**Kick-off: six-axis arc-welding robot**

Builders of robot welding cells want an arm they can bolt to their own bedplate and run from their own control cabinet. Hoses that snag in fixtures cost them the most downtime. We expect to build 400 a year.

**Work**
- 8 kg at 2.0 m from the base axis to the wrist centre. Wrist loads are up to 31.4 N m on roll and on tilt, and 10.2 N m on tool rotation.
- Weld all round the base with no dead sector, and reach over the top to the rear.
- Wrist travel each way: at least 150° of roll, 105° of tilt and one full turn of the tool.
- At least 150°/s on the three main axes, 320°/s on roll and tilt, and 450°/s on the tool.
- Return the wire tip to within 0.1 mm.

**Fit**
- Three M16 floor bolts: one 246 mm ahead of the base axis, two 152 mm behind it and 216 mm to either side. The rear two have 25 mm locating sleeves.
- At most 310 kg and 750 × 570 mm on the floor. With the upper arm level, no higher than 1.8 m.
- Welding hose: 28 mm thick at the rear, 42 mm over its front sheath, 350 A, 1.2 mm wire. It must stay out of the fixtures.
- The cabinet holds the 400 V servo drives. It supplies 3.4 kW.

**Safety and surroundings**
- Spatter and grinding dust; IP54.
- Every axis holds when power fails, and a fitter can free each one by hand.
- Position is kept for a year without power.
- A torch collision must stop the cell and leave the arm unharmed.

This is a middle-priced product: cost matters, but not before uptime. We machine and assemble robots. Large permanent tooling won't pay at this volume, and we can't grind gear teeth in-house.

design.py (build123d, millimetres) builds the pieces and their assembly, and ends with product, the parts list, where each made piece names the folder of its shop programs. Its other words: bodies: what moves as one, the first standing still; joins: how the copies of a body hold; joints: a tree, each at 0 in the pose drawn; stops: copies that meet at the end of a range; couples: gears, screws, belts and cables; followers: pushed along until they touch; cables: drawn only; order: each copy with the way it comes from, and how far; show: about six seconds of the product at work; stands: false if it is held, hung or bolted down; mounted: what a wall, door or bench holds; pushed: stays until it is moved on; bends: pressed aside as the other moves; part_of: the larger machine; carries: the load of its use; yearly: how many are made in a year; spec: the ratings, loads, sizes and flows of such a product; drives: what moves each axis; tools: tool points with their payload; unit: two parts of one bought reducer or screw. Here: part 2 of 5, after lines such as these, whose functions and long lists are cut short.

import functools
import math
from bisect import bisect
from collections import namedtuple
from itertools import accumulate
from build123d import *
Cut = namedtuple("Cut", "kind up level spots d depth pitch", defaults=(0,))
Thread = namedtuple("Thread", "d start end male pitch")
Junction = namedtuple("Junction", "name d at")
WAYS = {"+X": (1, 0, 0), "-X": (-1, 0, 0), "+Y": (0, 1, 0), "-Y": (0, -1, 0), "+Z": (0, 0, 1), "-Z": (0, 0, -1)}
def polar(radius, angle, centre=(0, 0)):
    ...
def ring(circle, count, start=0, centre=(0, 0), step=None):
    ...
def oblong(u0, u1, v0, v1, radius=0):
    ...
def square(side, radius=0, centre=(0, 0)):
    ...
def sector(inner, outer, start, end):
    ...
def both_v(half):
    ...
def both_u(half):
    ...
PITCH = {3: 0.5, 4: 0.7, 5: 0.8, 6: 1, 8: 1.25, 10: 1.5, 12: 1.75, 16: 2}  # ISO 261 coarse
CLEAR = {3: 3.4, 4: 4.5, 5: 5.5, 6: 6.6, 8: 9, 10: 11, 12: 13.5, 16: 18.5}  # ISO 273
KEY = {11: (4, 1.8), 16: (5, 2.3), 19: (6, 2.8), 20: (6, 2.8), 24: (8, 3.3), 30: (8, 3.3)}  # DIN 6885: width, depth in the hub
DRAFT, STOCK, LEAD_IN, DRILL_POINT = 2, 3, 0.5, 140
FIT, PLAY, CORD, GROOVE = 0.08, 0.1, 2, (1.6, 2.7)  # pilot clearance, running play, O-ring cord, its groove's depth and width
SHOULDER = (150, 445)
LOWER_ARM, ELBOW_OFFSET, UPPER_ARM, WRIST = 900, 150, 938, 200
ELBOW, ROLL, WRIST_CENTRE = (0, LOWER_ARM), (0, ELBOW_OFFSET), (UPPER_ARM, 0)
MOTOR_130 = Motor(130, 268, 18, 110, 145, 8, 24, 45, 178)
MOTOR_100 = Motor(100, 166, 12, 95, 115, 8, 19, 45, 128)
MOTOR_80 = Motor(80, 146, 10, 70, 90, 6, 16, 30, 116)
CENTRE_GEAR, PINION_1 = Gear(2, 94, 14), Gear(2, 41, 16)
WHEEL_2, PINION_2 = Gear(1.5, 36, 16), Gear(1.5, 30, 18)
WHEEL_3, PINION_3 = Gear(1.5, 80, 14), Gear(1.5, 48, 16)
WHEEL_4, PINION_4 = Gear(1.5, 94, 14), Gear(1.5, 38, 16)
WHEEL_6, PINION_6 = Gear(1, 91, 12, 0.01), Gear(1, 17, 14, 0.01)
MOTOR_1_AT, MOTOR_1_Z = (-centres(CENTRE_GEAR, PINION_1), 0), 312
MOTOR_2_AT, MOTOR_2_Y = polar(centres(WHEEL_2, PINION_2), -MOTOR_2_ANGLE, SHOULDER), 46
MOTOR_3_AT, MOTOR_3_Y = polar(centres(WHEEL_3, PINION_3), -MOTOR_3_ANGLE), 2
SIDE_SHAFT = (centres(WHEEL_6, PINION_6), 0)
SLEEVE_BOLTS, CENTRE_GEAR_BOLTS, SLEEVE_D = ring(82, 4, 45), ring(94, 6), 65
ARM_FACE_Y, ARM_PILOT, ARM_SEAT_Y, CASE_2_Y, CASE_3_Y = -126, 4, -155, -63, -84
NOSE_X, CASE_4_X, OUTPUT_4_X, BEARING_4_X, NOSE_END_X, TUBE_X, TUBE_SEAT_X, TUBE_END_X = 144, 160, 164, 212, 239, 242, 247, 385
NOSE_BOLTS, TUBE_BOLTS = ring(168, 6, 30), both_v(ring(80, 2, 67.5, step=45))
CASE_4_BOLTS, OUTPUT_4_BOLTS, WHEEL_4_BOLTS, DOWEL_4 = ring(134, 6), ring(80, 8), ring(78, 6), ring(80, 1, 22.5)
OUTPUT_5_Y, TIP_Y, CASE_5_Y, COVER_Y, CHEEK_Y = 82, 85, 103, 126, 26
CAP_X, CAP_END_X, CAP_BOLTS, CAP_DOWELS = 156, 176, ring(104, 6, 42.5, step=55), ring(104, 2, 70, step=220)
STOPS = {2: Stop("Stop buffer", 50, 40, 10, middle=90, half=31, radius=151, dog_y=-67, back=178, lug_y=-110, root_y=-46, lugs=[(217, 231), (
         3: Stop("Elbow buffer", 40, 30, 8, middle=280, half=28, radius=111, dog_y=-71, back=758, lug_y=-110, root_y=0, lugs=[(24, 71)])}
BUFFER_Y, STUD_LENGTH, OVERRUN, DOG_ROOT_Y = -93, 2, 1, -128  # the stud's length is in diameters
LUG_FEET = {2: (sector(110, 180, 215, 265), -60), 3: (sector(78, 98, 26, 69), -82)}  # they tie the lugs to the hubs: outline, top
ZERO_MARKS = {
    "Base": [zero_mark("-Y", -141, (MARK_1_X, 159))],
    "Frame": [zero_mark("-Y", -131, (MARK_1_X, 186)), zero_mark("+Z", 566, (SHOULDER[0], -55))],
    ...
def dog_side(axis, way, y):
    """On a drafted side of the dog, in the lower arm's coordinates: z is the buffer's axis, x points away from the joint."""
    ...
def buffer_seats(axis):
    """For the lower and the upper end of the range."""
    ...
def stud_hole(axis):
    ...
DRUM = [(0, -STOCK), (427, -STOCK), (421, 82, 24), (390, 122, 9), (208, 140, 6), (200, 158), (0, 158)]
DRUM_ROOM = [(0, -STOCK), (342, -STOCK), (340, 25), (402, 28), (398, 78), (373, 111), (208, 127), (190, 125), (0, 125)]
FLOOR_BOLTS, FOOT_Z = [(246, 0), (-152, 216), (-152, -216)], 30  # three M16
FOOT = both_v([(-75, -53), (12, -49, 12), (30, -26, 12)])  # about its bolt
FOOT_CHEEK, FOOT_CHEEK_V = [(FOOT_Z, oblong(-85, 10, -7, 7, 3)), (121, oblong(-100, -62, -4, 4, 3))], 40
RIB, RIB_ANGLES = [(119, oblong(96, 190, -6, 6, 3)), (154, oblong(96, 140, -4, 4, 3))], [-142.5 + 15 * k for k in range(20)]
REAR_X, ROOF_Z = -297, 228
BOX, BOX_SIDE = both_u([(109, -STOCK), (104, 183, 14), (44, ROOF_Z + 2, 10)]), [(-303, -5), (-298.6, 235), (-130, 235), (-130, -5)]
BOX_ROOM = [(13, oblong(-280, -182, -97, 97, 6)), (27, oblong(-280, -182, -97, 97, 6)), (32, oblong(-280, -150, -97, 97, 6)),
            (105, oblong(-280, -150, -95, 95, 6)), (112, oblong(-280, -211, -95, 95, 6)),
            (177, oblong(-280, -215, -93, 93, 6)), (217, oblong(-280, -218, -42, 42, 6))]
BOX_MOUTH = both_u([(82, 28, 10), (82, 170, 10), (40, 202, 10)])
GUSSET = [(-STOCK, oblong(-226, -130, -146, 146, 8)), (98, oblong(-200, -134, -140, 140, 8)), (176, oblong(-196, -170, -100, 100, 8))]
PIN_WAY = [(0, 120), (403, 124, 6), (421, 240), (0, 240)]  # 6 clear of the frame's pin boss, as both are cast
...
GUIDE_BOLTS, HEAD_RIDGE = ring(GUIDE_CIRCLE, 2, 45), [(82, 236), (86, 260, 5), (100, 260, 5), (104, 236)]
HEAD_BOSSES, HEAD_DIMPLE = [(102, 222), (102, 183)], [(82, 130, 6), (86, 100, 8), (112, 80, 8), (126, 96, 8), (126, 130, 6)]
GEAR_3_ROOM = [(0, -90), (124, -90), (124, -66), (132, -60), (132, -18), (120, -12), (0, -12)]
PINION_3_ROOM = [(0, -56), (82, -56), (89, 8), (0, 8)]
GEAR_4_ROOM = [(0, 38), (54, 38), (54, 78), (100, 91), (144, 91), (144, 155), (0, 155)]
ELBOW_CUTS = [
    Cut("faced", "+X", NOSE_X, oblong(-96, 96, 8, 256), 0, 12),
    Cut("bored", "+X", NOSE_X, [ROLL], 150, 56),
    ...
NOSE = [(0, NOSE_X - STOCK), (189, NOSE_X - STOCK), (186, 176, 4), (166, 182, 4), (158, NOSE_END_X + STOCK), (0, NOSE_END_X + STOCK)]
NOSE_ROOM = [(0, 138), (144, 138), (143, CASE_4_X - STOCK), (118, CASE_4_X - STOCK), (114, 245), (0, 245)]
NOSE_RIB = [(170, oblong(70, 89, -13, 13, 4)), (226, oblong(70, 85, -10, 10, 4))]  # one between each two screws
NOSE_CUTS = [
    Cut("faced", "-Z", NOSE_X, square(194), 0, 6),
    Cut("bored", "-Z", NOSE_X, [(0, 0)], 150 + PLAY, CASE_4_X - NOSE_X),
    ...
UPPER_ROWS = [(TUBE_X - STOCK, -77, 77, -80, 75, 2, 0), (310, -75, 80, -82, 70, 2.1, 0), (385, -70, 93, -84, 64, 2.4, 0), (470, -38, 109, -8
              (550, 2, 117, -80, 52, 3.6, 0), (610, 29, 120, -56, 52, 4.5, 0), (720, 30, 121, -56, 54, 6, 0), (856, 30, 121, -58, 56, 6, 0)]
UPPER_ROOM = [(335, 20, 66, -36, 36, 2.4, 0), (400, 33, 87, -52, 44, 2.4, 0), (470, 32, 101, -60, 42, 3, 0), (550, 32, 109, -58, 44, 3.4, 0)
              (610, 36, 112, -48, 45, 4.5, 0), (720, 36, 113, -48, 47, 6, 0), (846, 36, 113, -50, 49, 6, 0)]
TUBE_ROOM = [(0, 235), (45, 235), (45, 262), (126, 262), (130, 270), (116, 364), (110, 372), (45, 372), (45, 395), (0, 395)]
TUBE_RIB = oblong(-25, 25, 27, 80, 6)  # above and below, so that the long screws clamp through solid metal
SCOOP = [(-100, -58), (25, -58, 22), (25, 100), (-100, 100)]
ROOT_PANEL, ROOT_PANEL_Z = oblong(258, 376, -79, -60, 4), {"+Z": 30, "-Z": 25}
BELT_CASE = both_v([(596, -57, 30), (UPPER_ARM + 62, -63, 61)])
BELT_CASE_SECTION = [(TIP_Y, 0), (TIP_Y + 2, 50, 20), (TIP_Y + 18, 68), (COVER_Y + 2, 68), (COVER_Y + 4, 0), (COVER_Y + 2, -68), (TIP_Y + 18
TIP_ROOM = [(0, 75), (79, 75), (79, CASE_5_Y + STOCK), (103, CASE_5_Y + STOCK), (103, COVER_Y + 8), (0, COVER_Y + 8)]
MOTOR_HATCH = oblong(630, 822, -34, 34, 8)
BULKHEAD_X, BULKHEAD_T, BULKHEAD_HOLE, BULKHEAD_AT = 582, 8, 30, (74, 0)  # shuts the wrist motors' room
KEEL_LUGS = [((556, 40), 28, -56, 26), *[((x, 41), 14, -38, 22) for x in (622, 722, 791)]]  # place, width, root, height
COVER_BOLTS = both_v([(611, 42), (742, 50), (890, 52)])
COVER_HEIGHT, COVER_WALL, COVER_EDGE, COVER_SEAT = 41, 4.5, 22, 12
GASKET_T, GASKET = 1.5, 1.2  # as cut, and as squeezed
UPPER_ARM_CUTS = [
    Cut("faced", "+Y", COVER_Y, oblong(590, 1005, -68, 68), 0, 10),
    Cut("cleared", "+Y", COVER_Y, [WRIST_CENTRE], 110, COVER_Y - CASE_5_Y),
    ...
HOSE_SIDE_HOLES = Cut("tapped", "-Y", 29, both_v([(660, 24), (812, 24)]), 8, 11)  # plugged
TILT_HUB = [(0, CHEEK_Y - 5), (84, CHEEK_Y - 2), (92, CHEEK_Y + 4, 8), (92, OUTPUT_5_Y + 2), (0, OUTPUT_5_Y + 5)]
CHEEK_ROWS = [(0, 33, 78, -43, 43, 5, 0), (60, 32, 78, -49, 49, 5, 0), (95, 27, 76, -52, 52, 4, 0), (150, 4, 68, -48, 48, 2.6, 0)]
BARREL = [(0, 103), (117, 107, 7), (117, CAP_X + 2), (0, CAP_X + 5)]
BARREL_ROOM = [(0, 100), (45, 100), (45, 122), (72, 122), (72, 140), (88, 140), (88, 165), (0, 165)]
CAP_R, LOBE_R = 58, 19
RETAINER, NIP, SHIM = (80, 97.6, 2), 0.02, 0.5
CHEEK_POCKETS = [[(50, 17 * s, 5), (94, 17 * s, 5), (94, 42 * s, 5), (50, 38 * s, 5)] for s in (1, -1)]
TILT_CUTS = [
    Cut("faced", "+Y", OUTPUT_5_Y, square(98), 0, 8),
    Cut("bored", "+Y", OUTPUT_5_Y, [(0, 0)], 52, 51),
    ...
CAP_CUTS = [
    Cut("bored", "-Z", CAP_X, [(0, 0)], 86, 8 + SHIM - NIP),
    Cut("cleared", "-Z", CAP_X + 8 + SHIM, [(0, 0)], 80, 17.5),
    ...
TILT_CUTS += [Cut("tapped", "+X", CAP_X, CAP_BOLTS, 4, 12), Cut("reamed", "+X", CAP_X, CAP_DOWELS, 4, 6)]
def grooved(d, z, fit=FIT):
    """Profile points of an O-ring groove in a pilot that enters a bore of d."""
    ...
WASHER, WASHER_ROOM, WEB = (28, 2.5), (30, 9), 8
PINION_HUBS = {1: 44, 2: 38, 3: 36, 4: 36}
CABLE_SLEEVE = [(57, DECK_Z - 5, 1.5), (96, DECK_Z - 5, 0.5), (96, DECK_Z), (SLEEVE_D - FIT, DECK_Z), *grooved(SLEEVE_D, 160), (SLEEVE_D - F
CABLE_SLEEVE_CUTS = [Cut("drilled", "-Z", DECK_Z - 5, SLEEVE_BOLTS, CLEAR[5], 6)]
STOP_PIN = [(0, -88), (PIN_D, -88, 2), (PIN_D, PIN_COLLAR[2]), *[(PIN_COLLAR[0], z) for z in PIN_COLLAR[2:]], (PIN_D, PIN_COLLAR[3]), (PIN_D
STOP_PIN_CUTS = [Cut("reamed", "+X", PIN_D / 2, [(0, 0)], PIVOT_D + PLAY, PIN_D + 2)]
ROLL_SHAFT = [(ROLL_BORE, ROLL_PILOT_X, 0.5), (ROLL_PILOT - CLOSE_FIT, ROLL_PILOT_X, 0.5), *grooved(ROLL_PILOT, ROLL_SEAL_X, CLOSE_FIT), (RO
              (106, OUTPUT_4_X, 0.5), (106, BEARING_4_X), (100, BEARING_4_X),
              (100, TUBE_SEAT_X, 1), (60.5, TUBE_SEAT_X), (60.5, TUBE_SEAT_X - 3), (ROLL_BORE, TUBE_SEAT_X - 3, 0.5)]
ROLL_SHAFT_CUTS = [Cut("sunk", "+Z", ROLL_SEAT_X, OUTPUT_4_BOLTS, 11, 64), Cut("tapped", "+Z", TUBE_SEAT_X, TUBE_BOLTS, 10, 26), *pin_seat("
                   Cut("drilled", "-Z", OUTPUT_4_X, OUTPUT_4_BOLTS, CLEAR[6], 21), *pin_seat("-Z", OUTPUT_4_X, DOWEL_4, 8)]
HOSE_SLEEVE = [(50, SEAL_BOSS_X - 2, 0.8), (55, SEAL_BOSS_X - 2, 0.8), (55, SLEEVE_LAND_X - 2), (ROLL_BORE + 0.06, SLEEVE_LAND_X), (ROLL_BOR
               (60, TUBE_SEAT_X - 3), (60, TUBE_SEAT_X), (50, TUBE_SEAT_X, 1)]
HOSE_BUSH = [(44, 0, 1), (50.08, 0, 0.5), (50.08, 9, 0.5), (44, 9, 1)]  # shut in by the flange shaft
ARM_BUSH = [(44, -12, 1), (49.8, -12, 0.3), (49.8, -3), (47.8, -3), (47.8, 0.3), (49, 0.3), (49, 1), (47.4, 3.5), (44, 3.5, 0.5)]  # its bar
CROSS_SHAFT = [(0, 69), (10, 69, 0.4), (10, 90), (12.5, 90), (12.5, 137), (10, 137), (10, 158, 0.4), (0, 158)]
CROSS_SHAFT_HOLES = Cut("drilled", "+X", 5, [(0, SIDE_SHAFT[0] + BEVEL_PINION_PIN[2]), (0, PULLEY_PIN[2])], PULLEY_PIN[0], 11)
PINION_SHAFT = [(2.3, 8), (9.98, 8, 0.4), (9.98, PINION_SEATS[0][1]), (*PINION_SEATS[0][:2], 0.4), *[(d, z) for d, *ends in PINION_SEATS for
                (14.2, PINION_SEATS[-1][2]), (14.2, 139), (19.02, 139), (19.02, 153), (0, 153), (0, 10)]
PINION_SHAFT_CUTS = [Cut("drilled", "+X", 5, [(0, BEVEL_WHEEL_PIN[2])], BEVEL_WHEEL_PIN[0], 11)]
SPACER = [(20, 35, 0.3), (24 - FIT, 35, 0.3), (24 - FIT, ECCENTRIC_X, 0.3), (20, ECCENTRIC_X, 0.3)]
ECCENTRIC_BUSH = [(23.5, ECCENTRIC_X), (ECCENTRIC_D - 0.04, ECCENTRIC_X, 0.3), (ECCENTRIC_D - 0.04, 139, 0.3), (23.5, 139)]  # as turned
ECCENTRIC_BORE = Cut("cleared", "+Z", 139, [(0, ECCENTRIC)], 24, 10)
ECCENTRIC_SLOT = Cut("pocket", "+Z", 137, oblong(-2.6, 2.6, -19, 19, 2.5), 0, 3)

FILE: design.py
FLANGE_SHAFT = [(48, 118, 1), (60.01, 118, 0.5), (60.01, 128), (65, 128), (65, 140), (93.02, 140), (93.02, 152), (74, 152), (74, CAP_X), (70.01, CAP_X), (70.01, 181, 0.8), (48, 181, 0.5)]
# As on other hollow wrists, the tool holes follow the torch's adapter: no ISO 9409-1 size has both a 48 bore and an 84 face.
FLANGE_BOLTS, FLANGE_DOWEL, TOOL_BOLTS, TOOL_DOWEL, MOUNT_BOLTS = ring(60, 6), ring(59, 1, 30), ring(73, 6, 30), ring(73, 1, 15), ring(36, 4, 45)
FLANGE_SHAFT_CUTS = [Cut("tapped", "+Z", 181, FLANGE_BOLTS, 5, 10), Cut("reamed", "+Z", 181, FLANGE_DOWEL, 4, 6)]
TOOL_FLANGE = [(48, 181), (70 + FIT, 181), (70 + FIT, CAP_X + 8 + SHIM - NIP, 0.3), (75, CAP_X + 8 + SHIM - NIP, 0.5), (75, 178), (102, 178, 1), (102, 191, 2), (84, 191), (84, WRIST, 0.5), (48, WRIST, 0.5)]
TOOL_FLANGE_CUTS = [Cut("sunk", "+Z", WRIST - 6, FLANGE_BOLTS, 9.5, 7), Cut("drilled", "+Z", WRIST - 6, FLANGE_BOLTS, CLEAR[5], 14), Cut("tapped", "+Z", WRIST, TOOL_BOLTS, 4, 9),
                    Cut("reamed", "+Z", WRIST, TOOL_DOWEL, 4, 6), Cut("reamed", "-Z", 181, FLANGE_DOWEL, 4, 5)]

# ---------------------------------------------------------------- wrist belts (3 mm pitch, 9 wide)
# The cross shaft's pulley is pinned. The others are keyed, with a set screw that keeps them in place.
Pulley = namedtuple("Pulley", "teeth bore start end hub screw_at")
BELT_PITCH, BELT_WIDTH, BELT_BACK, BELT_5_Y, BELT_6_Y = 3, 9, 1.3, 133, 147.5
MOTOR_PULLEY_5, MOTOR_PULLEY_6 = Pulley(32, 11, 132.5, 142.5, (22, 143, 151), 147.5), Pulley(22, 11, 147, 157, (22, 137, 147), 141.5)
TILT_PULLEY, CROSS_PULLEY = Pulley(52, 30, 131, 143, (44, 121, 131), 126), Pulley(80, 10, 146, 158, (13.5, 143, 146), None)
MOTOR_PLATE = both_v([(-31, 31, 4), (-19, 31, 3), (-19, 48, 4), (19, 48, 4), (19, 31, 3), (31, 31, 4)])
MOTOR_PLATE_T, TENSION_SLOT = 4, 7.5

# ---------------------------------------------------------------- torch
# The current runs from the hose through swivel, coupling, the mount's core, link and socket, neck conductor and tip holder to the contact tip.
# Swivel boot, the mount's liners, neck sleeve and nozzle insulator wrap that path, so mount, holder, neck and nozzle are dead.
# The disc insulates these once more from the robot.
MOUNT_Z, BOOT_Z, HOLDER_Z, SWITCH_LEAD_AT = 210, 237, 256, (17, 0)
INSULATING_DISC = [(24.2, WRIST - 3), (47.9, WRIST - 3, 0.5), (47.9, WRIST), (84, WRIST, 0.5), (84, MOUNT_Z, 1), (24.2, MOUNT_Z, 0.5)]
INSULATING_DISC_CUTS = [Cut("sunk", "+Z", 205, TOOL_BOLTS, 7.5, 6), Cut("drilled", "+Z", 205, TOOL_BOLTS, CLEAR[4], 6), Cut("drilled", "+Z", MOUNT_Z, [SWITCH_LEAD_AT], 5, 13.5),
                        Cut("sunk", "-Z", 202, MOUNT_BOLTS, 7.5, 6), Cut("drilled", "-Z", 202, MOUNT_BOLTS, CLEAR[4], 9), Cut("drilled", "-Z", WRIST, TOOL_DOWEL, 4.1, 5)]
# The hose ends in a swivel, so that axis 6 doesn't twist it. The coupling's shoulder seats on the mount's core, metal to metal,
# and the boot is rolled back for the spanner. A slip ring carries the collision switch's pair across
HOSE_END_Z, SLIP_RING_Z, CORE_Z, COUPLING_SEAL_Z, NECK_SEAL_Z = 130, 160, 180, 195, 232
HOSE_COUPLING = [(6, 133), (20, 133), (20, 139), (23, 139), (23, 145), (20, 145), (20, CORE_Z, 0.3), (14, CORE_Z), (14, CORE_Z + 11, 0.8), (12 - FIT, CORE_Z + 11),
                 *grooved(12, COUPLING_SEAL_Z), (12 - FIT, 197.7, 0.4), (6, 197.7)]
COUPLING_FLATS = [Cut("pocket", up, level, oblong(-10, 10, 161, 169), 0, 3) for up, level in (("+Y", 8.5), ("-Y", -8.5))]
SLIP_RING = [(20, 152.2), (38, 152.2), (38, SLIP_RING_Z), (20, SLIP_RING_Z)]
HOSE_SWIVEL = [(6, HOSE_END_Z), (36, HOSE_END_Z), (36, 152), (20 + PLAY, 152), (20 + PLAY, 145.02), (23.04, 145.02), (23.04, 138.98), (20 + PLAY, 138.98), (20 + PLAY, 132.9), (6, 132.9)]
SWIVEL_BOOT = [(36, HOSE_END_Z), (42, HOSE_END_Z), (42, WRIST - 3.3), (39, WRIST - 3.3), (39, 152), (36, 152)]
# In a collision the boot tips up to 8 degrees about its rim, against the mount's springs, and takes the neck and its socket with it.
# Only a slack link of copper braid round a gas tube joins that socket to the fixed core
LINK_Z = (199, 216.5)
TORCH_MOUNT = [(28, MOUNT_Z), (64, MOUNT_Z, 1), (64, BOOT_Z, 1), (38, BOOT_Z), (38, 224), (30, 224), (30, 214), (28, 214)]
TORCH_BOOT = [(22, 228), (28, 228), (28, BOOT_Z), (58, BOOT_Z), (58, 239), (65, 239, 1), (65, 249, 2), (52, HOLDER_Z), (22, HOLDER_Z, 0.5)]
MOUNT_LINER = [(20.4, 171), (24, 171, 0.5), (24, MOUNT_Z), (28, MOUNT_Z), (28, 214), (22, 214), (22, LINK_Z[0]), (20, LINK_Z[0]), (20, CORE_Z), (20.4, CORE_Z)]
MOUNT_CORE = [(14, CORE_Z), (20, CORE_Z), (20, LINK_Z[0]), (6, LINK_Z[0]), (6, 198), (12, 198), (12, CORE_Z + 13), (14, CORE_Z + 12.5)]
MOUNT_LINK = [(6, LINK_Z[0]), (14, LINK_Z[0]), (19, 204), (14, 208), (19, 212), (14, LINK_Z[1]), (6, LINK_Z[1])]
SOCKET_LINER = [(19, LINK_Z[1]), (22, LINK_Z[1]), (22, 238.3), (14.2, 238.3), (14.2, 235), (19, 235)]
MOUNT_SOCKET = [(6, LINK_Z[1]), (19, LINK_Z[1]), (19, 235), (12, 235, 0.4), (12, NECK_SEAL_Z + GROOVE[1] / 2), (15.2, NECK_SEAL_Z + GROOVE[1] / 2), (15.2, NECK_SEAL_Z - GROOVE[1] / 2),
                (12, NECK_SEAL_Z - GROOVE[1] / 2), (12, 217.7), (6, 217.7)]  # its contact bands grip the neck's conductor
# The neck plugs into the mount. A dowel clocks it, and a set screw in a notch of its shank holds it
NECK_DOWEL, NECK_SCREW_Z, NECK_FLAT = ring(28, 1, 180), 244.5, 10
NECK_HOLDER = [(14.2, 238.5), (21.95, 238.5, 0.5), (21.95, HOLDER_Z), (34, HOLDER_Z, 0.5), (34, 272, 1), (29, 274), (29, 296), (20, 310), (16.1, 310), (16.1, 290), (14.2, 290)]
NECK_NOTCH = Cut("pocket", "+X", NECK_FLAT, oblong(-10, 10, NECK_SCREW_Z - 3.1, NECK_SCREW_Z + 3.1, 2.5), 0, 3)
NECK_DOWEL_HOLE = Cut("reamed", "-Z", HOLDER_Z, NECK_DOWEL, 3, 5)
NECK_BEND_X, NECK_BEND, NECK_R, NOZZLE_FROM = 355, 22, 100, 20
Tube = namedtuple("Tube", "d wall start end")  # start: along the flange's axis; end: along the nozzle's
NECK_TUBES = {"Torch neck": Tube(16, 1, 290, 0), "Neck sleeve": Tube(14, 1, 235.2, 3.8), "Neck conductor": Tube(12, 3, 218, 13)}
NECK_SOCKET = NECK_TUBES["Neck conductor"].end
SEAL_LEAD_IN, SEAL_LEAD_ANGLE = 2.5, 15  # on the conductor's end, which passes the socket's O-ring: ISO 3601-2
TIP_HOLDER = [(12.1, 4), (16, 4, 0.5), (16, 17), (14, 17), (14, 44, 1), (11, 44), (11, 60, 0.5), (6, 60), (6, 50), (5, 50), (5, NECK_SOCKET), (12.1, NECK_SOCKET)]
TIP_HOLDER_CUTS = [Cut("drilled", "+X", 5.5, [(0, 47)], 3, 12)]  # gas outlets
NOZZLE_INSULATOR = [(16.2, -4), (21, -4, 1), (21, 17), (24, 17), (24, 21), (20, 21), (20, 44, 1), (14, 44), (14, 20), (14.5, 20), (14.5, 17), (16.2, 17)]
NOZZLE = [(20.5, 21), (24, 21, 0.4), (24, 70), (20.5, 83), (16, 83), (16, 76), (18.5, 68), (18.5, 47), (20, 47), (20, 24), (20.5, 24)]
CONTACT_TIP = [(1.4, 52), (6, 52, 0.5), (6, 60), (8, 60), (8, 74), (5, 82), (1.4, 82)]  # M6 x 30, for 1.2 wire
FINE_THREADS = {  # M14x1.5 and M20x1.5: the nozzle unscrews by hand for a change of tip
    "Tip holder": [Thread(14, 44, 19.5, True, 1.5)],
    "Nozzle insulator": [Thread(14, 44, 20, False, 1.5), Thread(20, 44, 23.5, True, 1.5)],
    "Nozzle": [Thread(20, 24, 47, False, 1.5)]}

# ---------------------------------------------------------------- covers, brackets and electrics
K_FACTOR = 0.38
BOTTOM_D, BOTTOM_T = 384, 2
PLATE, PLATE_T = both_u([(106, 5, 5), (102, 181, 5), (43, 225, 5)]), 4
PLATE_X = REAR_X - GASKET - PLATE_T
POWER_AT, POWER_BOLTS, SIGNAL_AT, SIGNAL_BOLTS = (18, 58), both_v([(-51.5, 16), (51.5, 16)]), (-61, 58), both_v([(-12.5, 12.5), (12.5, 12.5)])  # Han 16 B and M23
MEASURING_BOARD, BRAKE_BOARD = (130, 58, 114), (130, 34, 164)  # length, height, centre height
BOARD_T, STANDOFF, STANDOFF_D = 1.6, 12, 4.2
SIGNAL_PLUG, BATTERY_PLUG, BRAKE_PLUGS = (-56, MEASURING_BOARD[2]), (-36, 136), [(46, 154), (0, 154)]
RESOLVER_PLUGS = [(-45 + 18 * k, 92) for k in range(6)]
BUTTONS = [(-42.5 + 17 * k, BRAKE_BOARD[2] + 7) for k in range(6)]
# In a power cut the release battery feeds the buttons. It sits outside on the plate, under the hood, and its foot seals the hole for its lead
RELEASE_BATTERY_AT, RELEASE_BATTERY_BOLTS, RELEASE_LEAD_AT = (30, 117), both_v([(-20, 26), (20, 26)]), (71, 104)
# A boot's flange is squeezed between switch and plate. Its neck is clear of hole and plunger, its roof 0.5 over the plunger
BUTTON_BOOT, BUTTON_HOLE = [(4.6, 3), (10, 3), (10, 8), (6.4, 8), (6.4, 14.5, 0.6), (0, 14.5), (0, 13.5), (4.6, 13.5)], 7
HOOD_SECTION = both_u([(106, 27), (106, 186, 8), (45, ROOF_Z, 8)])
HOOD_WALL, HOOD_DEPTH, HOOD_DRAFT, HOOD_OPENING = 4.5, 102, 0.6, (84, 101.5)
HOOD_FILLET = 2.25  # inside, between side wall and flange and along the hips of the roof
HOOD_SLEEVE = [(6.4, 0), (8.5, 0), (8.5, HOOD_WALL), (14, HOOD_WALL), (14, HOOD_WALL + 1), (6.4, HOOD_WALL + 1)]
HOOD_SIDE = [(PLATE_X, 20), (PLATE_X, 232), (-326, 226, 80), (-400, 183), (-400, 178), (-372, 174, 4), (-372, 20)]
HATCH, HATCH_T, BATTERY_BOLTS = oblong(-22, 22, -41, 41, 6), 4, [(0, 14), (0, -14)]
LINER, LINER_T = oblong(-43, 35, 196, 414, 8), 2
CLAMP, CLAMP_HALF, CABLE_GAP, CABLE_PINCH = (76, 22), 12, 16, 0.5
CABLE_D = {1: 16, -1: 12}  # power, resolvers
# The grommets shut the ways into the base and the wrist motors' room, and grip the cables where their twist ends.
FRAME_GROMMET = [(67, 0.5), (71, 0.5), (75, 3), (72.1, 3), (72.1, 5.5), (73, 6), (73, 8), (80, 8), (80, 12, 1), (0, 12), (0, 5), (67, 5)]  # pushed in from above: bead, seat, sealing land, flange
FRAME_CABLES = {(1, 1): (10, (-16, 10)), (1, -1): (7, (-19, -2)), (2, 1): (10, (18, 1)), (2, -1): (7, (13, -11)),  # (motor, power 1 or resolver -1): diameter, place
                ("arm", 1): (CABLE_D[1], (5, 15)), ("arm", -1): (CABLE_D[-1], (-1, 0))}
# The arm cables' way from the grommet to the frame's clamp, in bends of three diameters or more: x, y, z, heading, climb
LOOM_WAY = {1: [(0, 2, 332, 240, 48), (-16, -21, 349, 236, 14), (-57, -72, 334, 217, -27), (-103, -99, 290, 240, -49), (-82, -158, 246, 323, -11), (-28, -172, 251, 7, 14)],
            -1: [(-5, -10, 324, 247, 47), (-17, -33, 337, 244, 6), (-33, -61, 329, 227, -29), (-83, -107, 290, 252, -42), (-66, -140, 257, 329, -22), (-11, -166, 243, 345, 13)]}
SADDLE_EAR, SADDLE_DROP, LOOP_Z = 8, 30, 56
SADDLE = both_u([(47, 0), (47, -SADDLE_EAR), (27, -SADDLE_EAR, 3), (27, -56, 18)])
TWIST_LOOP = [(-38, -66, 70, -80), (50, -140, LOOP_Z, 0), (158, -15, LOOP_Z, 90), (68, 138, LOOP_Z, 180), (0, 68, LOOP_Z, 270)]  # x, y, z, heading
ARM_GROMMET = [(0, -3), (BULKHEAD_HOLE + 3, -3, 1.5), (BULKHEAD_HOLE + 3, 0), (BULKHEAD_HOLE + 1, 0), (BULKHEAD_HOLE + 1, BULKHEAD_T), (38, BULKHEAD_T), (38, BULKHEAD_T + 3), (0, BULKHEAD_T + 3)]
REAR_HOSE = 28
SHEATH_X = 320  # the hose's sheath begins so far behind the arm bush that it stays in it while axis 5 draws the hose to and fro
WRIST_CABLES = {(axis, side): (5.5, (u, 5 * side)) for axis, u in ((5, -5), (6, 5)) for side in (1, -1)}
WRIST_SLACK = (490, 70, -38)  # the wrist cables hang in a bow behind the bulkhead, which pays out as axis 4 winds them round the guide
MOTOR_PLUG_OUTLET = (0, 12, 7)
CABLE_GRIP = 0.9  # a grommet's hole, as a part of its cable
CLAMP_PLATE, CLAMP_PLATE_T = both_u([(40, -12, 4), (40, 12, 4), (34, 39, 9), (16, 39, 7), (12, 16, 4)]), 6
DAMPER = [(0, square(58, 6)), (8, square(56, 6)), (14, square(44, 6))]
REAR_COVER_T = 3
REAR_COVER = [(-50, -62, 8), (60, -62, 8), (105, -10, 8), (105, 18), (255, 18, 6), (255, 110, 6), (105, 110), (105, 112), (103, 112), (103, 240, 6), (22, 240, 6), (22, 104, 4), (6, 90, 4), (-50, 90, 8)]
REAR_COVER_BENDS = [((110, 18), (110, 110)), ((103, 117), (22, 117))]
BRACKET_T, BRACKET_Z, BRACKET_FRONT_X = 3, -18, 237
# Power (1) and resolver (-1) connectors differ in size, at the elbow and at every motor, so that neither goes into the other's socket.
JUNCTIONS = {1: Junction("Junction", 32, (208, -22)), -1: Junction("Signal junction", 25, (186, 28))}
MOTOR_PLUGS = {1: "Motor plug", -1: "Resolver plug"}
BRACKET_SETBACK = BRACKET_T * (2 - (1 + K_FACTOR) * math.pi / 4)
BRACKET_BENDS = [((NOSE_X + BRACKET_SETBACK, 60), (NOSE_X + BRACKET_SETBACK, -50)), ((BRACKET_FRONT_X - BRACKET_SETBACK, -50), (BRACKET_FRONT_X - BRACKET_SETBACK, 60))]
BRACKET_REAR_LEG = [(60, 44, 6), (-50, 44, 6)]  # y, z
BRACKET_FRONT_LEG = [(-50, 82, 3), (0, 58, 70), (50, 82, 70), (70, 104, 3), (140, 104, 6), (140, 26, 6), (60, 26, 6)]


# ================================================================ lofted bodies
def section(x, y0, y1, z0, z1, n, mid, slope, side):
    """The outline across X at x: y0 to y1 wide at height mid, z0 to z1 high. n: 2 an ellipse, 3 full, 6 nearly square; (above, below) if they differ. Both halves lean in from mid by slope, the draft."""
    y, half, edges = (y0 + y1) / 2, (y1 - y0) / 2, []
    for high, power in zip((z1 - mid, z0 - mid), n if isinstance(n, tuple) else (n, n)):
        if abs(high) < 1e-6:
            edges.append(Edge.make_line((x, y1, mid), (x, y0, mid)))
            continue
        lean = min(slope * abs(high), 0.6 * half)
        turns = [k * math.pi / 400 for k in range(401)]
        rise = [abs(math.sin(t)) ** (2 / power) if 0 < k < 400 else 0 for k, t in enumerate(turns)]
        fine = [Vector(x, y + (half - lean * r) * math.copysign(abs(math.cos(t)) ** (2 / power), math.cos(t)), mid + high * r) for t, r in zip(turns, rise)]
        run = [0, *accumulate((b - a).length for a, b in zip(fine, fine[1:]))]
        spots = [(bisect(run, s := run[-1] * k / 12) - 1, s) for k in range(1, 12)]
        points = [fine[0], *(fine[i] + (fine[i + 1] - fine[i]) * ((s - run[i]) / (run[i + 1] - run[i])) for i, s in spots), fine[-1]]
        ways = [Vector(0, -lean, way * high).normalized() * (run[-1] / 12) for way in (1, -1)]
        edges.append(Edge.make_spline(points, ways, parameters=list(range(13)), scale=False))
    return Wire([edges[side < 0], Edge.make_line((x, y0, mid), (x, y1, mid))] if side else edges)


def rounded(s, depth, how):
    """Rows that close the end s over depth: a "dome", a barrel about "y" or "z" (which narrows at its tip, for draft), or "flat" with an edge of that radius."""
    x, y0, y1, z0, z1, n, mid = s
    y, out = (y0 + y1) / 2, []
    for f in (0.12, 0.2, 0.3, 0.4, 0.5, 0.6, 0.7, 0.8, 0.87, 0.93, 0.97, 0.99, 1):
        fy, fz = {"dome": (f, f), "y": (1, f), "z": (f, 1 - (1 - f) ** 4 * 1.3), "flat": (1, 1)}[how]
        edge = abs(depth) * (1 - f) * (how == "flat")
        out.append((x + depth * (1 - math.sqrt(1 - f * f)), y + (y0 - y) * fy + edge, y + (y1 - y) * fy - edge, mid + (z0 - mid) * fz + edge, mid + (z1 - mid) * fz - edge, n, mid))
    return out


def even(rows):
    """Rows at even steps, on curves that pass through the given ones and never overshoot them: a loft through uneven sections bulges."""
    flat = [(*r[:5], *(r[5] if isinstance(r[5], tuple) else (r[5], r[5])), r[6]) for r in rows]
    steps = [math.hypot(b[0] - a[0], max(abs(v - u) for u, v in zip(a[1:5], b[1:5]))) for a, b in zip(flat, flat[1:])]
    rates = [[(v - u) / h for u, v in zip(a, b)] for a, b, h in zip(flat, flat[1:], steps)]
    slopes = [rates[0], *([2 * p * q / (p + q) if p * q > 0 else 0 for p, q in zip(a, b)] for a, b in zip(rates, rates[1:])), rates[-1]]
    out, count = [], min(max(round(sum(steps) / 15), 20), 40)
    for i in range(count):
        s, k = i * sum(steps) / (count - 1), 0
        while k < len(steps) - 1 and s > steps[k]:
            s, k = s - steps[k], k + 1
        t, h = s / steps[k], steps[k]
        r = [(1 + 2 * t) * (1 - t) ** 2 * a + t * (1 - t) ** 2 * h * p + t * t * (3 - 2 * t) * b + t * t * (t - 1) * h * q for a, b, p, q in zip(flat[k], flat[k + 1], slopes[k], slopes[k + 1])]
        out.append((*r[:5], (r[5], r[6]), r[7]))
    return out


def laid(rows, wall, start, end, past):
    rows = [(*r[:5], r[5] if len(r) > 5 else 2.5, r[6] if len(r) > 6 else (r[3] + r[4]) / 2) for r in rows]
    if wall:
        slope = lambda k, i: (rows[min(k + 1, len(rows) - 1)][i] - rows[max(k - 1, 0)][i]) / (rows[min(k + 1, len(rows) - 1)][0] - rows[max(k - 1, 0)][0])
        rows = [(r[0], *(r[i] + wall * math.hypot(1, slope(k, i)) * (1 if i % 2 else -1) for i in range(1, 5)), *r[5:]) for k, r in enumerate(rows)]
    for way, how in ((1, start), (-1, end)):
        first, rest = (rows[0], rows[1:]) if way > 0 else (rows[-1], rows[-2::-1])
        first = (first[0] + way * (wall if how else -past * bool(wall)), *first[1:])
        rows = ((rounded(first, way * max(how[0] - wall, 1), how[1]) if how else [first]) + rest)[::way]
    return even(rows)


def body(rows, wall=0.0, start=None, end=None, side=0, past=1.0, draft=1.5, at=Plane.XY):
    """A smooth solid along X through rows (x, y0, y1, z0, z1, n, mid); n and mid may be left off; mid = z0 (a flat bottom) is for solid bodies with square or dome ends only.
    start, end: (depth, "dome", "y", "z" or "flat") closes that end inside the first or last x, round or with an edge radius, and the next row lies further in than depth; None cuts it square and leaves it open.
    With wall: the room inside, which runs past an open end. side: 1 or -1 gives only what lies above or below mid; a room then reaches 1 past it, so that a half shell is the one less the other. at: where X, Y and Z lie."""
    rows = [(*r[:6], r[6] - side * bool(wall)) for r in laid(rows, wall, start, end, past)]
    near = [(rows[max(k - 1, 0)], rows[min(k + 1, len(rows) - 1)]) for k in range(len(rows))]
    steep = [min(math.hypot(1, max(abs(b[1] - a[1]), abs(b[2] - a[2])) / (b[0] - a[0])), 4) for a, b in near]
    return Solid.make_loft([at * section(*r, math.tan(math.radians(draft)) * s, side) for r, s in zip(rows, steep)])


# ================================================================ sketches and features
def across(up, level):
    return {"X": Plane.YZ.offset(level), "Y": Plane.XZ.offset(-level), "Z": Plane.XY.offset(level)}[up[-1]]


def place(up, level, spot=(0, 0), turn=0):
    """A location at that spot and level, with its z toward up."""
    plane = across(up, level)
    return Plane(plane.from_local_coords(tuple(spot)), x_dir=plane.x_dir, z_dir=WAYS[up]).location * Rot(0, 0, turn)


def outline(corners):
    """The face inside an outline, with its corners rounded."""
    if sum(a[0] * b[1] - a[1] * b[0] for a, b in zip(corners, corners[1:] + corners[:1])) < 0:
        corners = corners[::-1]
    with BuildSketch() as sketch:
        Polygon(*[c[:2] for c in corners], align=None)
        for u, v, *radius in corners:
            if any(radius):
                fillet(sketch.vertices().sort_by_distance((u, v, 0))[0], radius[0])
    return sketch.face()


def broken(profile):
    """A profile as (radius, z), with its chamfers worked out."""
    points, out = [Vector(d / 2, z) for d, z, *_ in profile], []
    for k, (point, (_, _, *edge)) in enumerate(zip(points, profile)):
        near = (points[k - 1], points[(k + 1) % len(points)])
        out += [point + (other - point).normalized() * edge[0] for other in near] if edge else [point]
    return [(p.X, p.Y) for p in out]


def turned(profile):
    with BuildPart() as part:
        revolve(Plane.XZ * outline(broken(profile)), Axis.Z)
    return part.solid()


def domed(profile):
    """As turned, with a radius in place of each chamfer."""
    with BuildPart() as part:
        revolve(Plane.XZ * outline([(d / 2, *rest) for d, *rest in profile]), Axis.Z)
    return part.solid()


def prism(corners, axis, start, end):
    with BuildPart() as part:
        extrude(across(axis, start) * outline(corners), end - start, dir=WAYS["+" + axis])
    return part.solid()


def drafted(corners, up, level, height, edge=0, draft=DRAFT):
    """An outline drawn from the level toward up, with draft and a rounded far edge."""
    face = across(up, level) * outline(corners)
    with BuildPart() as part:
        extrude(face if face.normal_at().dot(Vector(WAYS[up])) > 0 else -face, height, taper=draft)
        if edge:
            fillet(part.faces().sort_by(Axis((0, 0, 0), WAYS[up]))[-1].edges(), edge)
    return part.solid()


def stacked(layers, axis="Z", ruled=True):
    """A loft through (level, outline) layers."""
    with BuildPart() as part:
        loft([across(axis, level) * outline(corners) for level, corners in layers], ruled=ruled)
    return part.solid()


def boss(d, height):
    """A cast boss that hangs from z = 0."""
    return turned([(0, 0), (d, 0), (d + height / 4, -height), (0, -height)])


def blend(part, shapes, radius):
    """Joins shapes to the part that is being built, with a fillet where they meet it."""
    add(shapes)
    fillet(part.edges(Select.NEW), radius)


def pilot(cut):
    """Diameter and depth of the drill that makes or starts a hole."""
    if cut.kind == "tapped":
        pitch = cut.pitch or PITCH[cut.d]
        return round(cut.d - pitch + 0.01, 1), cut.depth + 3 * pitch
    return (cut.d - 0.2, cut.depth + 1) if cut.kind == "reamed" else (cut.d, cut.depth)


def hole_profile(cut):
    if cut.kind == "sunk":
        return [(0, cut.depth), (cut.d, cut.depth), (cut.d, 0), (0, 0)]
    mouth = [(cut.d + 2 * LEAD_IN, 1), (cut.d + 2 * LEAD_IN, 0), (cut.d, -LEAD_IN)] if cut.kind == "bored" else [(cut.d, 1)]
    if cut.kind in ("bored", "cleared"):
        return [(0, 1), *mouth, (cut.d, -cut.depth), (0, -cut.depth)]
    d, depth = pilot(cut)
    below = [(d, -cut.depth), (d, -depth)] if d < cut.d else []
    return [(0, 1), *mouth, (cut.d, -cut.depth), *below, (0, -depth - d / 2 / math.tan(math.radians(DRILL_POINT / 2)))]


def machine(cuts, at=Location()):
    """Takes the features off the part that is being built."""
    tools = []
    for cut in cuts:
        if cut.kind in ("faced", "pocket"):
            tools.append(Solid.extrude(across(cut.up, cut.level) * outline(cut.spots), Vector(WAYS[cut.up]) * cut.depth))
        else:
            tool = turned(hole_profile(cut))
            tools += [place(cut.up, cut.level, spot) * tool for spot in cut.spots]
    add([at * tool for tool in tools], mode=Mode.SUBTRACT)


# ================================================================ castings: the outside, the cored rooms, then the machining
def stop_lugs(axis):
    stop, (foot, foot_y) = STOPS[axis], LUG_FEET[axis]
    inner, outer = stop.radius - stop.d / 2 + 1, stop.radius + stop.d / 2 + 1
    tops = [(foot, foot_y)] + [(sector(inner, outer, *angles), stop.lug_y) for angles in stop.lugs]
    return [drafted(corners, "+Y", y, stop.root_y - y, draft=-DRAFT) for corners, y in tops]


def stop_dog(axis):
    stop = STOPS[axis]
    a, b, c, d = [(dog_side(axis, way, stop.dog_y - 1) * Pos(out * (stop.d / 2 + 1), 0)).position for way, out in ((1, 1), (1, -1), (-1, -1), (-1, 1))]
    corners = [(a.X, stop.back, 2), *[(p.X, p.Z) for p in (a, b, c, d)], (d.X, stop.back, 2)]
    return drafted(corners, "-Y", stop.dog_y, stop.dog_y - DOG_ROOT_Y, draft=-DRAFT)

@functools.cache
def base_outside():
    feet = [Pos(x, y) * Rot(0, 0, math.degrees(math.atan2(y, x))) for x, y in FLOOR_BOLTS]
    with BuildPart() as box:
        add(prism(BOX, "X", -310, -120))
        add(prism(BOX_SIDE, "Y", -120, 120), mode=Mode.INTERSECT)
        add(stacked(GUSSET))
        add(domed(PIN_WAY), mode=Mode.SUBTRACT)
    with BuildPart() as part:
        add(Rot(0, 0, 180) * domed(DRUM))
        blend(part, [Rot(0, 0, angle) * stacked(RIB) for angle in RIB_ANGLES], 3)
        blend(part, [foot * drafted(FOOT, "+Z", -STOCK, FOOT_Z + 2 * STOCK) for foot in feet], 8)
        add([foot * Pos(0, side * FOOT_CHEEK_V) * stacked(FOOT_CHEEK) for foot in feet for side in (1, -1)])
        add([box.part, stacked(STOP_LUG), drafted(MARK_LUG, "+Z", 130, 36)])
        add([Pos(x, 0) * (prism(DATUM_PAD, "Y", -half - 1, half + 1) & drafted(oblong(-20, 20, -half, half), "+Z", -STOCK, 20)) for x, half in DATUM_PADS])
    return part.solid()


@functools.cache
def base_rooms():
    with BuildPart() as part:
        add([turned(DRUM_ROOM), stacked(BOX_ROOM), prism(BOX_MOUTH, "X", REAR_X - 12, REAR_X + 25)])
        add(drafted(SADDLE_PAD, "+Z", SADDLE_Z - STOCK, 18, draft=-DRAFT), mode=Mode.SUBTRACT)
    return part.solids()


def make_base():
    with BuildPart() as part:
        add(base_outside())
        add(base_rooms(), mode=Mode.SUBTRACT)
        machine(FOOT_CUTS + DECK_CUTS + BOX_CUTS + [FLOOR_HOLES] + ZERO_MARKS["Base"])
        machine([DRAIN_VALVE_HOLE], Rot(0, 0, VALVE_ANGLE))
    return part.part


@functools.cache
def frame_outside():
    with BuildPart() as shelf:
        add(prism(SHELF, "Z", 200, 260))
        add(prism(SHELF_SECTION, "X", -160, 60), mode=Mode.INTERSECT)
        fillet(shelf.edges().filter_by(lambda e: e.bounding_box().size.Z < 8 and e.center().Y < -1), 4)
    with BuildPart() as eye:
        add([drafted(EYE, side, 0, 8, 3, 5) for side in ("+Y", "-Y")])
        add([drafted(EYE_HOLE, side, 0, 9, 0, -5) for side in ("+Y", "-Y")], mode=Mode.SUBTRACT)
    with BuildPart() as pin_boss:
        add([drafted(PIN_BOSS, side, 0, 48, 4) for side in ("+Y", "-Y")])
        with Locations((0, 0, PIVOT_Z)):
            Cylinder(PIN_BOSS_R, 100, rotation=(0, 0, 180), mode=Mode.INTERSECT)
    with BuildPart() as part:
        add([drafted(UPRIGHT, "+Y", 0, 44, 12), drafted(UPRIGHT, "-Y", 0, 54, 16)])
        blend(part, Rot(0, 0, 180) * domed(NECK), 10)
        add(place("+Y", 0, SHOULDER) * domed(HUB))
        add([eye.part, drafted(square(140, 16, MOTOR_2_AT), "+Y", 20, MOTOR_2_Y + STOCK - 20)])
        for side in ("+Y", "-Y"):
            add(drafted(MOTOR_SEAT, side, 0, 68, 5))
            add(drafted(CHIN, side, 0, 61, 14))
        add(pin_boss.part)
        add([Pos(SHOULDER[0], 0, SHOULDER[1]) * lug for lug in stop_lugs(2)])
        add(stacked(PEDESTAL, "Y"))
        add(shelf.part)
    return part.solid()


@functools.cache
def frame_rooms():
    with BuildPart() as part:
        add([turned(OIL_ROOM), Pos(MOTOR_1_AT) * turned(PINION_1_ROOM)])
        add([prism(CABLE_ROOM, "Y", -42, 34), prism(BACK_WINDOW, "Y", -24, 24)])
        add([prism(LOOM_WINDOW, "Y", -60, -30), prism(HAND_HOLE, "Y", 20, 72)])
        add([place("+Y", 0, SHOULDER) * turned(HUB_ROOM), prism(square(80, 39, MOTOR_2_AT), "Y", 0, 55)])
    return part.solids()


def make_frame():
    with BuildPart() as part:
        add(frame_outside())
        add(frame_rooms(), mode=Mode.SUBTRACT)
        machine(FRAME_CUTS + PIVOT_CUTS + DUCT_HOLES + ZERO_MARKS["Frame"])
    return part.part


@functools.cache
def lower_arm_outside():
    with BuildPart() as part:
        add(drafted(ARM_SIDE, "-Y", -ARM_PARTING, ARM_OUTER - ARM_PARTING, 30, 4))
        add(drafted(ARM_SIDE, "+Y", -ARM_PARTING, ARM_PARTING - ARM_INNER, 18, 4))
        add([prism(side, "X", -120, 120) for side in (ARM_TOE, ARM_CROWN)], mode=Mode.SUBTRACT)
        add([place("-Y", 0, spot, 90) * turned([(0, 110), (far, 110), (flat, 127), (0, 127)]) for spot, flat, far in HUB_RELIEFS], mode=Mode.SUBTRACT)
        add([place("-Y", 0, turn=90) * domed(LOWER_HUB), place("-Y", 0, ELBOW, -90) * domed(UPPER_HUB)])
        blend(part, [place("-Y", BOSS_Y - 2, spot) * boss(18, 18) for spot in BOSSES + sum(CLAMP_BOSSES, [TIE_AT])], 3)
        add([place("+Y", LINER_Y + 2, spot) * boss(14, 12) for spot in LINER_BOLTS])
        add([stop_dog(axis) for axis in STOPS])
        add(stacked(DAMPER_PAD, "Y"))
        for centre, circle, start, end, width in SCREW_GROOVES:
            with BuildSketch(across("Y", ARM_SEAT_Y - 2)):
                SlotArc(Edge.make_three_point_arc(*[polar(circle / 2, a, centre) for a in (start, (start + end) / 2, end)]), width)
            extrude(amount=50, taper=-DRAFT, mode=Mode.SUBTRACT)
    return part.solid()


@functools.cache
def lower_arm_rooms():
    with BuildPart() as part:
        add(drafted(ARM_ROOM, "-Y", -ARM_PARTING, ARM_OUTER - ARM_PARTING - ARM_WALL, 22, 4))
        add(drafted(ARM_ROOM, "+Y", -ARM_PARTING, ARM_PARTING - ARM_INNER - ARM_WALL, 10, 4))
        add([place("-Y", 0, spot, 90) * turned([(0, 118), (far, 118), (flat - 40, 152), (0, 152)]) for spot, flat, far in HUB_RELIEFS], mode=Mode.SUBTRACT)
        add(Pos(0, ARM_WALL) * prism(ARM_CROWN, "X", -120, 120), mode=Mode.SUBTRACT)
        add(prism(oblong(-120, 120, -220, -100), "Z", *ARM_ROOM_ENDS), mode=Mode.INTERSECT)
        with BuildSketch(across("Y", -170)):
            for spot, wide, high in OVALS:
                with Locations(spot):
                    Ellipse(wide, high)
        extrude(amount=40)
        add(prism(SLOT, "Y", -210, -108))
        add([prism(square(96, 47), "Y", -178, -120), prism(square(44, 21, ELBOW), "Y", -176, -120)])
    return part.solids()


def make_lower_arm():
    with BuildPart() as part:
        add(lower_arm_outside())
        add(lower_arm_rooms(), mode=Mode.SUBTRACT)
        machine(LOWER_ARM_CUTS + EQUIPMENT_CUTS + [DAMPER_HOLE] + ZERO_MARKS["Lower arm"])
        for axis in STOPS:
            for seat in buffer_seats(axis):
                machine([stud_hole(axis)], seat)
    return part.part


@functools.cache
def elbow_housing_outside():
    with BuildPart() as knuckle:
        add(drafted(KNUCKLE, "-Y", 0, 62, 8))
        blend(knuckle, place("-Y", 0) * turned(ELBOW_RING), 4)
    with BuildPart() as part:
        add([drafted(HEAD_RIGHT, "-Y", 0, HEAD_HALF, 10), drafted(HEAD_LEFT, "+Y", 0, HEAD_HALF, 10)])
        add(prism(HEAD_FRONT, "X", 40, 160), mode=Mode.INTERSECT)
        add(drafted(HEAD_DIMPLE, "+Y", -HEAD_HALF - 1, 9, 0, 20), mode=Mode.SUBTRACT)
        add(knuckle.part)
        add([drafted(square(112, 14, MOTOR_3_AT), "-Y", 0, 65, 8), drafted(square(112, 14, MOTOR_3_AT), "+Y", 0, MOTOR_3_Y + STOCK)])
        add([drafted(APRON, "-Y", 0, 54), drafted(APRON, "+Y", 0, 38), drafted(MOTOR_4_PAD, "+Y", 0, MOTOR_4_PAD_Y, 3)])
        add(place("+X", 0, ROLL, 90) * turned(SEAL_BOSS))
        add([place("-Y", -HEAD_HALF - 6, spot) * boss(18, 30) for spot in HEAD_BOSSES])
        add([Pos(0, 0, ELBOW_OFFSET) * Rot(turn, 0, 0) * drafted(GUIDE_LUG, "+Y", 0, 41, 4) for turn in (0, 180)])
        add([drafted(HEAD_RIDGE, side, 0, 30, 3) for side in ("+Y", "-Y")])
        add(stop_lugs(3))
    return part.solid()


@functools.cache
def elbow_housing_rooms():
    with BuildPart() as part:
        add([place("+Y", 0) * turned(GEAR_3_ROOM), place("+Y", 0, MOTOR_3_AT) * turned(PINION_3_ROOM), place("+X", 0, ROLL) * turned(GEAR_4_ROOM)])
    return part.solids()


def make_elbow_housing():
    with BuildPart() as part:
        add(elbow_housing_outside())
        add(elbow_housing_rooms(), mode=Mode.SUBTRACT)
        machine(ELBOW_CUTS + ZERO_MARKS["Elbow housing"])
    return part.part


def nose_outside():
    with BuildPart() as part:
        add(domed(NOSE))
        with PolarLocations(0, len(NOSE_BOLTS)):
            add(stacked(NOSE_RIB))
    return part.solid()


def make_nose():
    with BuildPart() as part:
        add(nose_outside())
        add(turned(NOSE_ROOM), mode=Mode.SUBTRACT)
        machine(NOSE_CUTS + ZERO_MARKS["Nose"])
    return part.part


@functools.cache
def upper_arm_outside():
    with BuildPart() as part:
        add(prism(BELT_CASE, "Y", TIP_Y - 5, COVER_Y + 10))
        add(prism(BELT_CASE_SECTION, "X", 590, 1010), mode=Mode.INTERSECT)
        add(body(UPPER_ROWS, end=(40, "y")))
        add([drafted(ROOT_PANEL, side, 0, height, 2) for side, height in ROOT_PANEL_Z.items()])
        add([drafted(square(width, 0.4 * width, spot), "-Z", root, height, 3) for spot, width, root, height in KEEL_LUGS])
    return part.solid()


@functools.cache
def upper_arm_rooms():
    with BuildPart() as part:
        add(place("+X", 0, turn=180) * turned(TUBE_ROOM))
        add([Rot(turn, 0, 0) * prism(TUBE_RIB, "X", TUBE_X, TUBE_END_X) for turn in (0, 180)], mode=Mode.SUBTRACT)
        add(body(UPPER_ROOM, end=(28, "y"), draft=0))
        extrude(across("X", BULKHEAD_X) * flat(square(130, 0, BULKHEAD_AT), (BULKHEAD_HOLE, [BULKHEAD_AT])), BULKHEAD_T, dir=WAYS["+X"], mode=Mode.SUBTRACT)
        add([prism(SCOOP, "X", TUBE_END_X + STOCK, 594), prism(MOTOR_HATCH, "Y", 100, COVER_Y + 8), place("+Y", 0, WRIST_CENTRE) * turned(TIP_ROOM)])
    return part.solids()


def make_upper_arm():
    with BuildPart() as part:
        add(upper_arm_outside())
        add(upper_arm_rooms(), mode=Mode.SUBTRACT)
        machine(UPPER_ARM_CUTS + [HOSE_SIDE_HOLES] + ZERO_MARKS["Upper arm"])
    return part.part


COVER_ROOM = [(u + math.copysign(COVER_WALL, 800 - u), v - math.copysign(COVER_WALL, v), r - COVER_WALL) for u, v, r in BELT_CASE]
COVER_CUTS = [Cut("faced", "-Z", 0, oblong(590, 1005, -68, 68), 0, 6),
              Cut("sunk", "+Z", COVER_SEAT, COVER_BOLTS, 9, COVER_HEIGHT - COVER_SEAT),
              Cut("drilled", "+Z", COVER_SEAT, COVER_BOLTS, CLEAR[4], COVER_SEAT + 1)]


def wrist_cover_outside():
    return drafted(BELT_CASE, "+Z", -2, COVER_HEIGHT + 2, COVER_EDGE)


def wrist_cover_rooms():
    with BuildPart() as part:
        add(drafted(COVER_ROOM, "+Z", -2, COVER_HEIGHT + 2 - COVER_WALL, COVER_EDGE - COVER_WALL))
        add([drafted(square(20, 3, (u, v + math.copysign(2, v))), "+Z", -2, COVER_HEIGHT, draft=-DRAFT) for u, v in COVER_BOLTS], mode=Mode.SUBTRACT)
    return part.solids()


def make_wrist_cover():
    with BuildPart() as part:
        add(wrist_cover_outside())
        add(wrist_cover_rooms(), mode=Mode.SUBTRACT)
        machine(COVER_CUTS)
    return part.part


def cap_plan():
    """The wrist barrel with the lobe over the side shaft."""
    lean = math.degrees(math.acos((CAP_R - LOBE_R) / SIDE_SHAFT[0]))
    with BuildSketch() as sketch:
        with BuildLine():
            barrel = ThreePointArc(polar(CAP_R, lean), (-CAP_R, 0), polar(CAP_R, -lean))
            lobe = ThreePointArc(*[polar(LOBE_R, a, SIDE_SHAFT) for a in (-lean, 0, lean)])
            Line(barrel @ 1, lobe @ 0)
            Line(lobe @ 1, barrel @ 0)
        make_face()
    return sketch.face()


@functools.cache
def tilt_housing_outside():
    with BuildPart() as part:
        add(body(CHEEK_ROWS))
        blend(part, place("+Y", 0, turn=180) * domed(TILT_HUB), 4)
        add(place("+X", 0) * domed(BARREL))
        extrude(across("X", 116) * cap_plan(), CAP_X + 2 - 116, dir=WAYS["+X"])
    return part.solid()


@functools.cache
def tilt_housing_rooms():
    return [place("+X", 0) * turned(BARREL_ROOM), *[prism(pocket, "Y", 20, 62) for pocket in CHEEK_POCKETS]]


def make_tilt_housing():
    with BuildPart() as part:
        add(tilt_housing_outside())
        add(tilt_housing_rooms(), mode=Mode.SUBTRACT)
        machine(TILT_CUTS + ZERO_MARKS["Tilt housing"])
    return part.part


# ================================================================ turned and geared pieces
def lathe_part(profile, cuts=(), gear=None, teeth_from=0):
    with BuildPart() as part:
        revolve(Plane.XZ * outline(broken(profile)), Axis.Z)
        if gear:
            extrude(Plane.XY.offset(teeth_from) * tooth_gaps(gear), gear.width, dir=WAYS["+Z"], mode=Mode.SUBTRACT)
        if cuts:
            machine(cuts)
    return part.part


def flank(module, teeth, backlash):
    """(radius, half angle) up an involute flank of 20 degrees, from root to tip."""
    pitch = module * teeth / 2
    base, root, tip = pitch * math.cos(math.radians(20)), pitch - 1.25 * module, pitch + module
    involute = lambda r: math.tan(a := math.acos(min(base / r, 1))) - a
    half = lambda r: math.degrees((math.pi / 2 - backlash) / teeth + involute(pitch) - involute(r))
    return [(r, half(r)) for r in ([root, base] if base > root + 0.3 * module else [root]) + [pitch, tip]]


def tooth_gaps(gear):
    """All that lies outside the teeth."""
    side, step, edges = flank(gear.module, gear.teeth, gear.backlash), 360 / gear.teeth, []
    for k in range(gear.teeth):
        rise, fall = ([polar(r, k * step + way * a) for r, a in side] for way in (-1, 1))
        for points in (rise, fall):
            edges += [Edge.make_three_point_arc(*points[-3:])] + [Edge.make_line(*points[:2])] * (len(points) - 3)
        edges += [Edge.make_line(rise[-1], fall[-1]), Edge.make_line(fall[0], polar(side[0][0], (k + 1) * step - side[0][1]))]
    return Face(Wire.make_circle(side[-1][0] + 2), [Wire(edges)])


def tip_d(gear):
    return gear.module * (gear.teeth + 2) + 0.02


def keyway(bore, length):
    width, depth = KEY[bore]
    return prism(oblong(0, bore / 2 + depth, -width / 2, width / 2), "Z", -1, length + 1)


def pinion_profile(gear, motor, hub):
    length = motor.reach + WASHER_ROOM[1] - 8
    return [(WASHER_ROOM[0], 0), (tip_d(gear), 0), (tip_d(gear), gear.width), (hub, gear.width), (hub, length, 1), (motor.shaft, length, 0.5), (motor.shaft, WASHER_ROOM[1]), WASHER_ROOM]


def wheel_profile(gear, bore, recess=0):
    top = [(recess, gear.width), (recess, WEB), (bore, WEB)] if recess else [(bore, gear.width, 0.5)]
    return [(bore, 0, 0.5), (tip_d(gear), 0), (tip_d(gear), gear.width), *top]


GEAR_BODIES = {  # teeth, blank, keyed bore
    "Pinion 1": (PINION_1, pinion_profile(PINION_1, MOTOR_130, PINION_HUBS[1]), MOTOR_130.shaft),
    "Pinion 2": (PINION_2, pinion_profile(PINION_2, MOTOR_130, PINION_HUBS[2]), MOTOR_130.shaft),
    "Pinion 3": (PINION_3, pinion_profile(PINION_3, MOTOR_100, PINION_HUBS[3]), MOTOR_100.shaft),
    "Pinion 4": (PINION_4, pinion_profile(PINION_4, MOTOR_80, PINION_HUBS[4]), MOTOR_80.shaft),
    "Centre gear": (CENTRE_GEAR, wheel_profile(CENTRE_GEAR, 76, 160), 0),
    "Wheel 2": (WHEEL_2, wheel_profile(WHEEL_2, 20), 20),
    "Wheel 3": (WHEEL_3, wheel_profile(WHEEL_3, 20), 20),
    "Wheel 4": (WHEEL_4, wheel_profile(WHEEL_4, 66, 116), 0)}
GEAR_CUTS = {"Centre gear": [Cut("drilled", "+Z", WEB, CENTRE_GEAR_BOLTS, CLEAR[5], WEB + 1)], "Wheel 4": [Cut("drilled", "+Z", WEB, WHEEL_4_BOLTS, CLEAR[4], WEB + 1)]}


def gear_part(name):
    gear, profile, keyed = GEAR_BODIES[name]
    with BuildPart() as part:
        add(lathe_part(profile, GEAR_CUTS.get(name), gear))
        if keyed:
            add(keyway(keyed, max(p[1] for p in profile)), mode=Mode.SUBTRACT)
    return part.part


def make_pinion_1():
    return gear_part("Pinion 1")


def make_pinion_2():
    return gear_part("Pinion 2")


def make_pinion_3():
    return gear_part("Pinion 3")


def make_pinion_4():
    return gear_part("Pinion 4")


def make_centre_gear():
    return gear_part("Centre gear")


def make_wheel_2():
    return gear_part("Wheel 2")


def make_wheel_3():
    return gear_part("Wheel 3")


def make_wheel_4():
    return gear_part("Wheel 4")


def make_cable_sleeve():
    return lathe_part(CABLE_SLEEVE, CABLE_SLEEVE_CUTS)


def make_stop_pin():
    return lathe_part(STOP_PIN, STOP_PIN_CUTS)


def make_roll_shaft():
    return lathe_part(ROLL_SHAFT, ROLL_SHAFT_CUTS)


def make_hose_sleeve():
    return lathe_part(HOSE_SLEEVE)


def make_hose_bush():
    return lathe_part(HOSE_BUSH)


def make_arm_bush():
    return lathe_part(ARM_BUSH)


def make_cross_shaft():
    return lathe_part(CROSS_SHAFT, [CROSS_SHAFT_HOLES])


def make_pinion_shaft():
    return lathe_part(PINION_SHAFT, PINION_SHAFT_CUTS, PINION_6, PINION_SHAFT[-4][1])


def make_spacer():
    return lathe_part(SPACER)


def make_eccentric_bush():
    return lathe_part(ECCENTRIC_BUSH, [ECCENTRIC_BORE, ECCENTRIC_SLOT])

def make_flange_shaft():
    return lathe_part(FLANGE_SHAFT, FLANGE_SHAFT_CUTS, WHEEL_6, FLANGE_SHAFT[5][1])


def make_tool_flange():
    return lathe_part(TOOL_FLANGE, TOOL_FLANGE_CUTS + ZERO_MARKS["Tool flange"])


def make_insulating_disc():
    return lathe_part(INSULATING_DISC, INSULATING_DISC_CUTS)


def make_neck_holder():
    return lathe_part(NECK_HOLDER, [NECK_NOTCH, NECK_DOWEL_HOLE])


def make_tip_holder():
    return lathe_part(TIP_HOLDER, TIP_HOLDER_CUTS)


def make_nozzle():
    return lathe_part(NOZZLE)


def neck_tube(name):
    tube = NECK_TUBES[name]
    with BuildPart() as part:
        with BuildLine(Plane.XZ) as path:
            straight = Line((tube.start, 0), (NECK_BEND_X, 0))
            bend = JernArc(straight @ 1, (1, 0), NECK_R, -NECK_BEND)
            Line(bend @ 1, bend @ 1 + (bend % 1) * (NOZZLE_FROM + tube.end))
        with BuildSketch(across("X", tube.start)):
            Circle(tube.d / 2)
            Circle(tube.d / 2 - tube.wall, mode=Mode.SUBTRACT)
        sweep(path=path.line)
    return part.part


def make_torch_neck():
    return neck_tube("Torch neck")


def make_neck_conductor():
    tube = NECK_TUBES["Neck conductor"]
    tip = tube.d - 2 * SEAL_LEAD_IN * math.tan(math.radians(SEAL_LEAD_ANGLE))
    with BuildPart() as part:
        add(neck_tube("Neck conductor"))
        add(place("+X", tube.start) * turned([(tip, 0), (2 * tube.d - tip, 0), (2 * tube.d - tip, 2 * SEAL_LEAD_IN)]), mode=Mode.SUBTRACT)
    return part.part


# ================================================================ milled, moulded and printed pieces
def make_bearing_cap():
    with BuildPart() as part:
        extrude(across("Z", CAP_X) * cap_plan(), CAP_END_X - CAP_X, dir=WAYS["+Z"])
        machine(CAP_CUTS + ZERO_MARKS["Bearing cap"])
    return part.part


CLAMP_OUTLINE = oblong(-CLAMP[0] / 2, CLAMP[0] / 2, -CLAMP[1] / 2, CLAMP[1] / 2, 3)
CLAMP_CUTS = [Cut("drilled", "+Z", 0, ring(CLAMP_SPAN, 2), CLEAR[6], CLAMP_HALF + 0.5)]
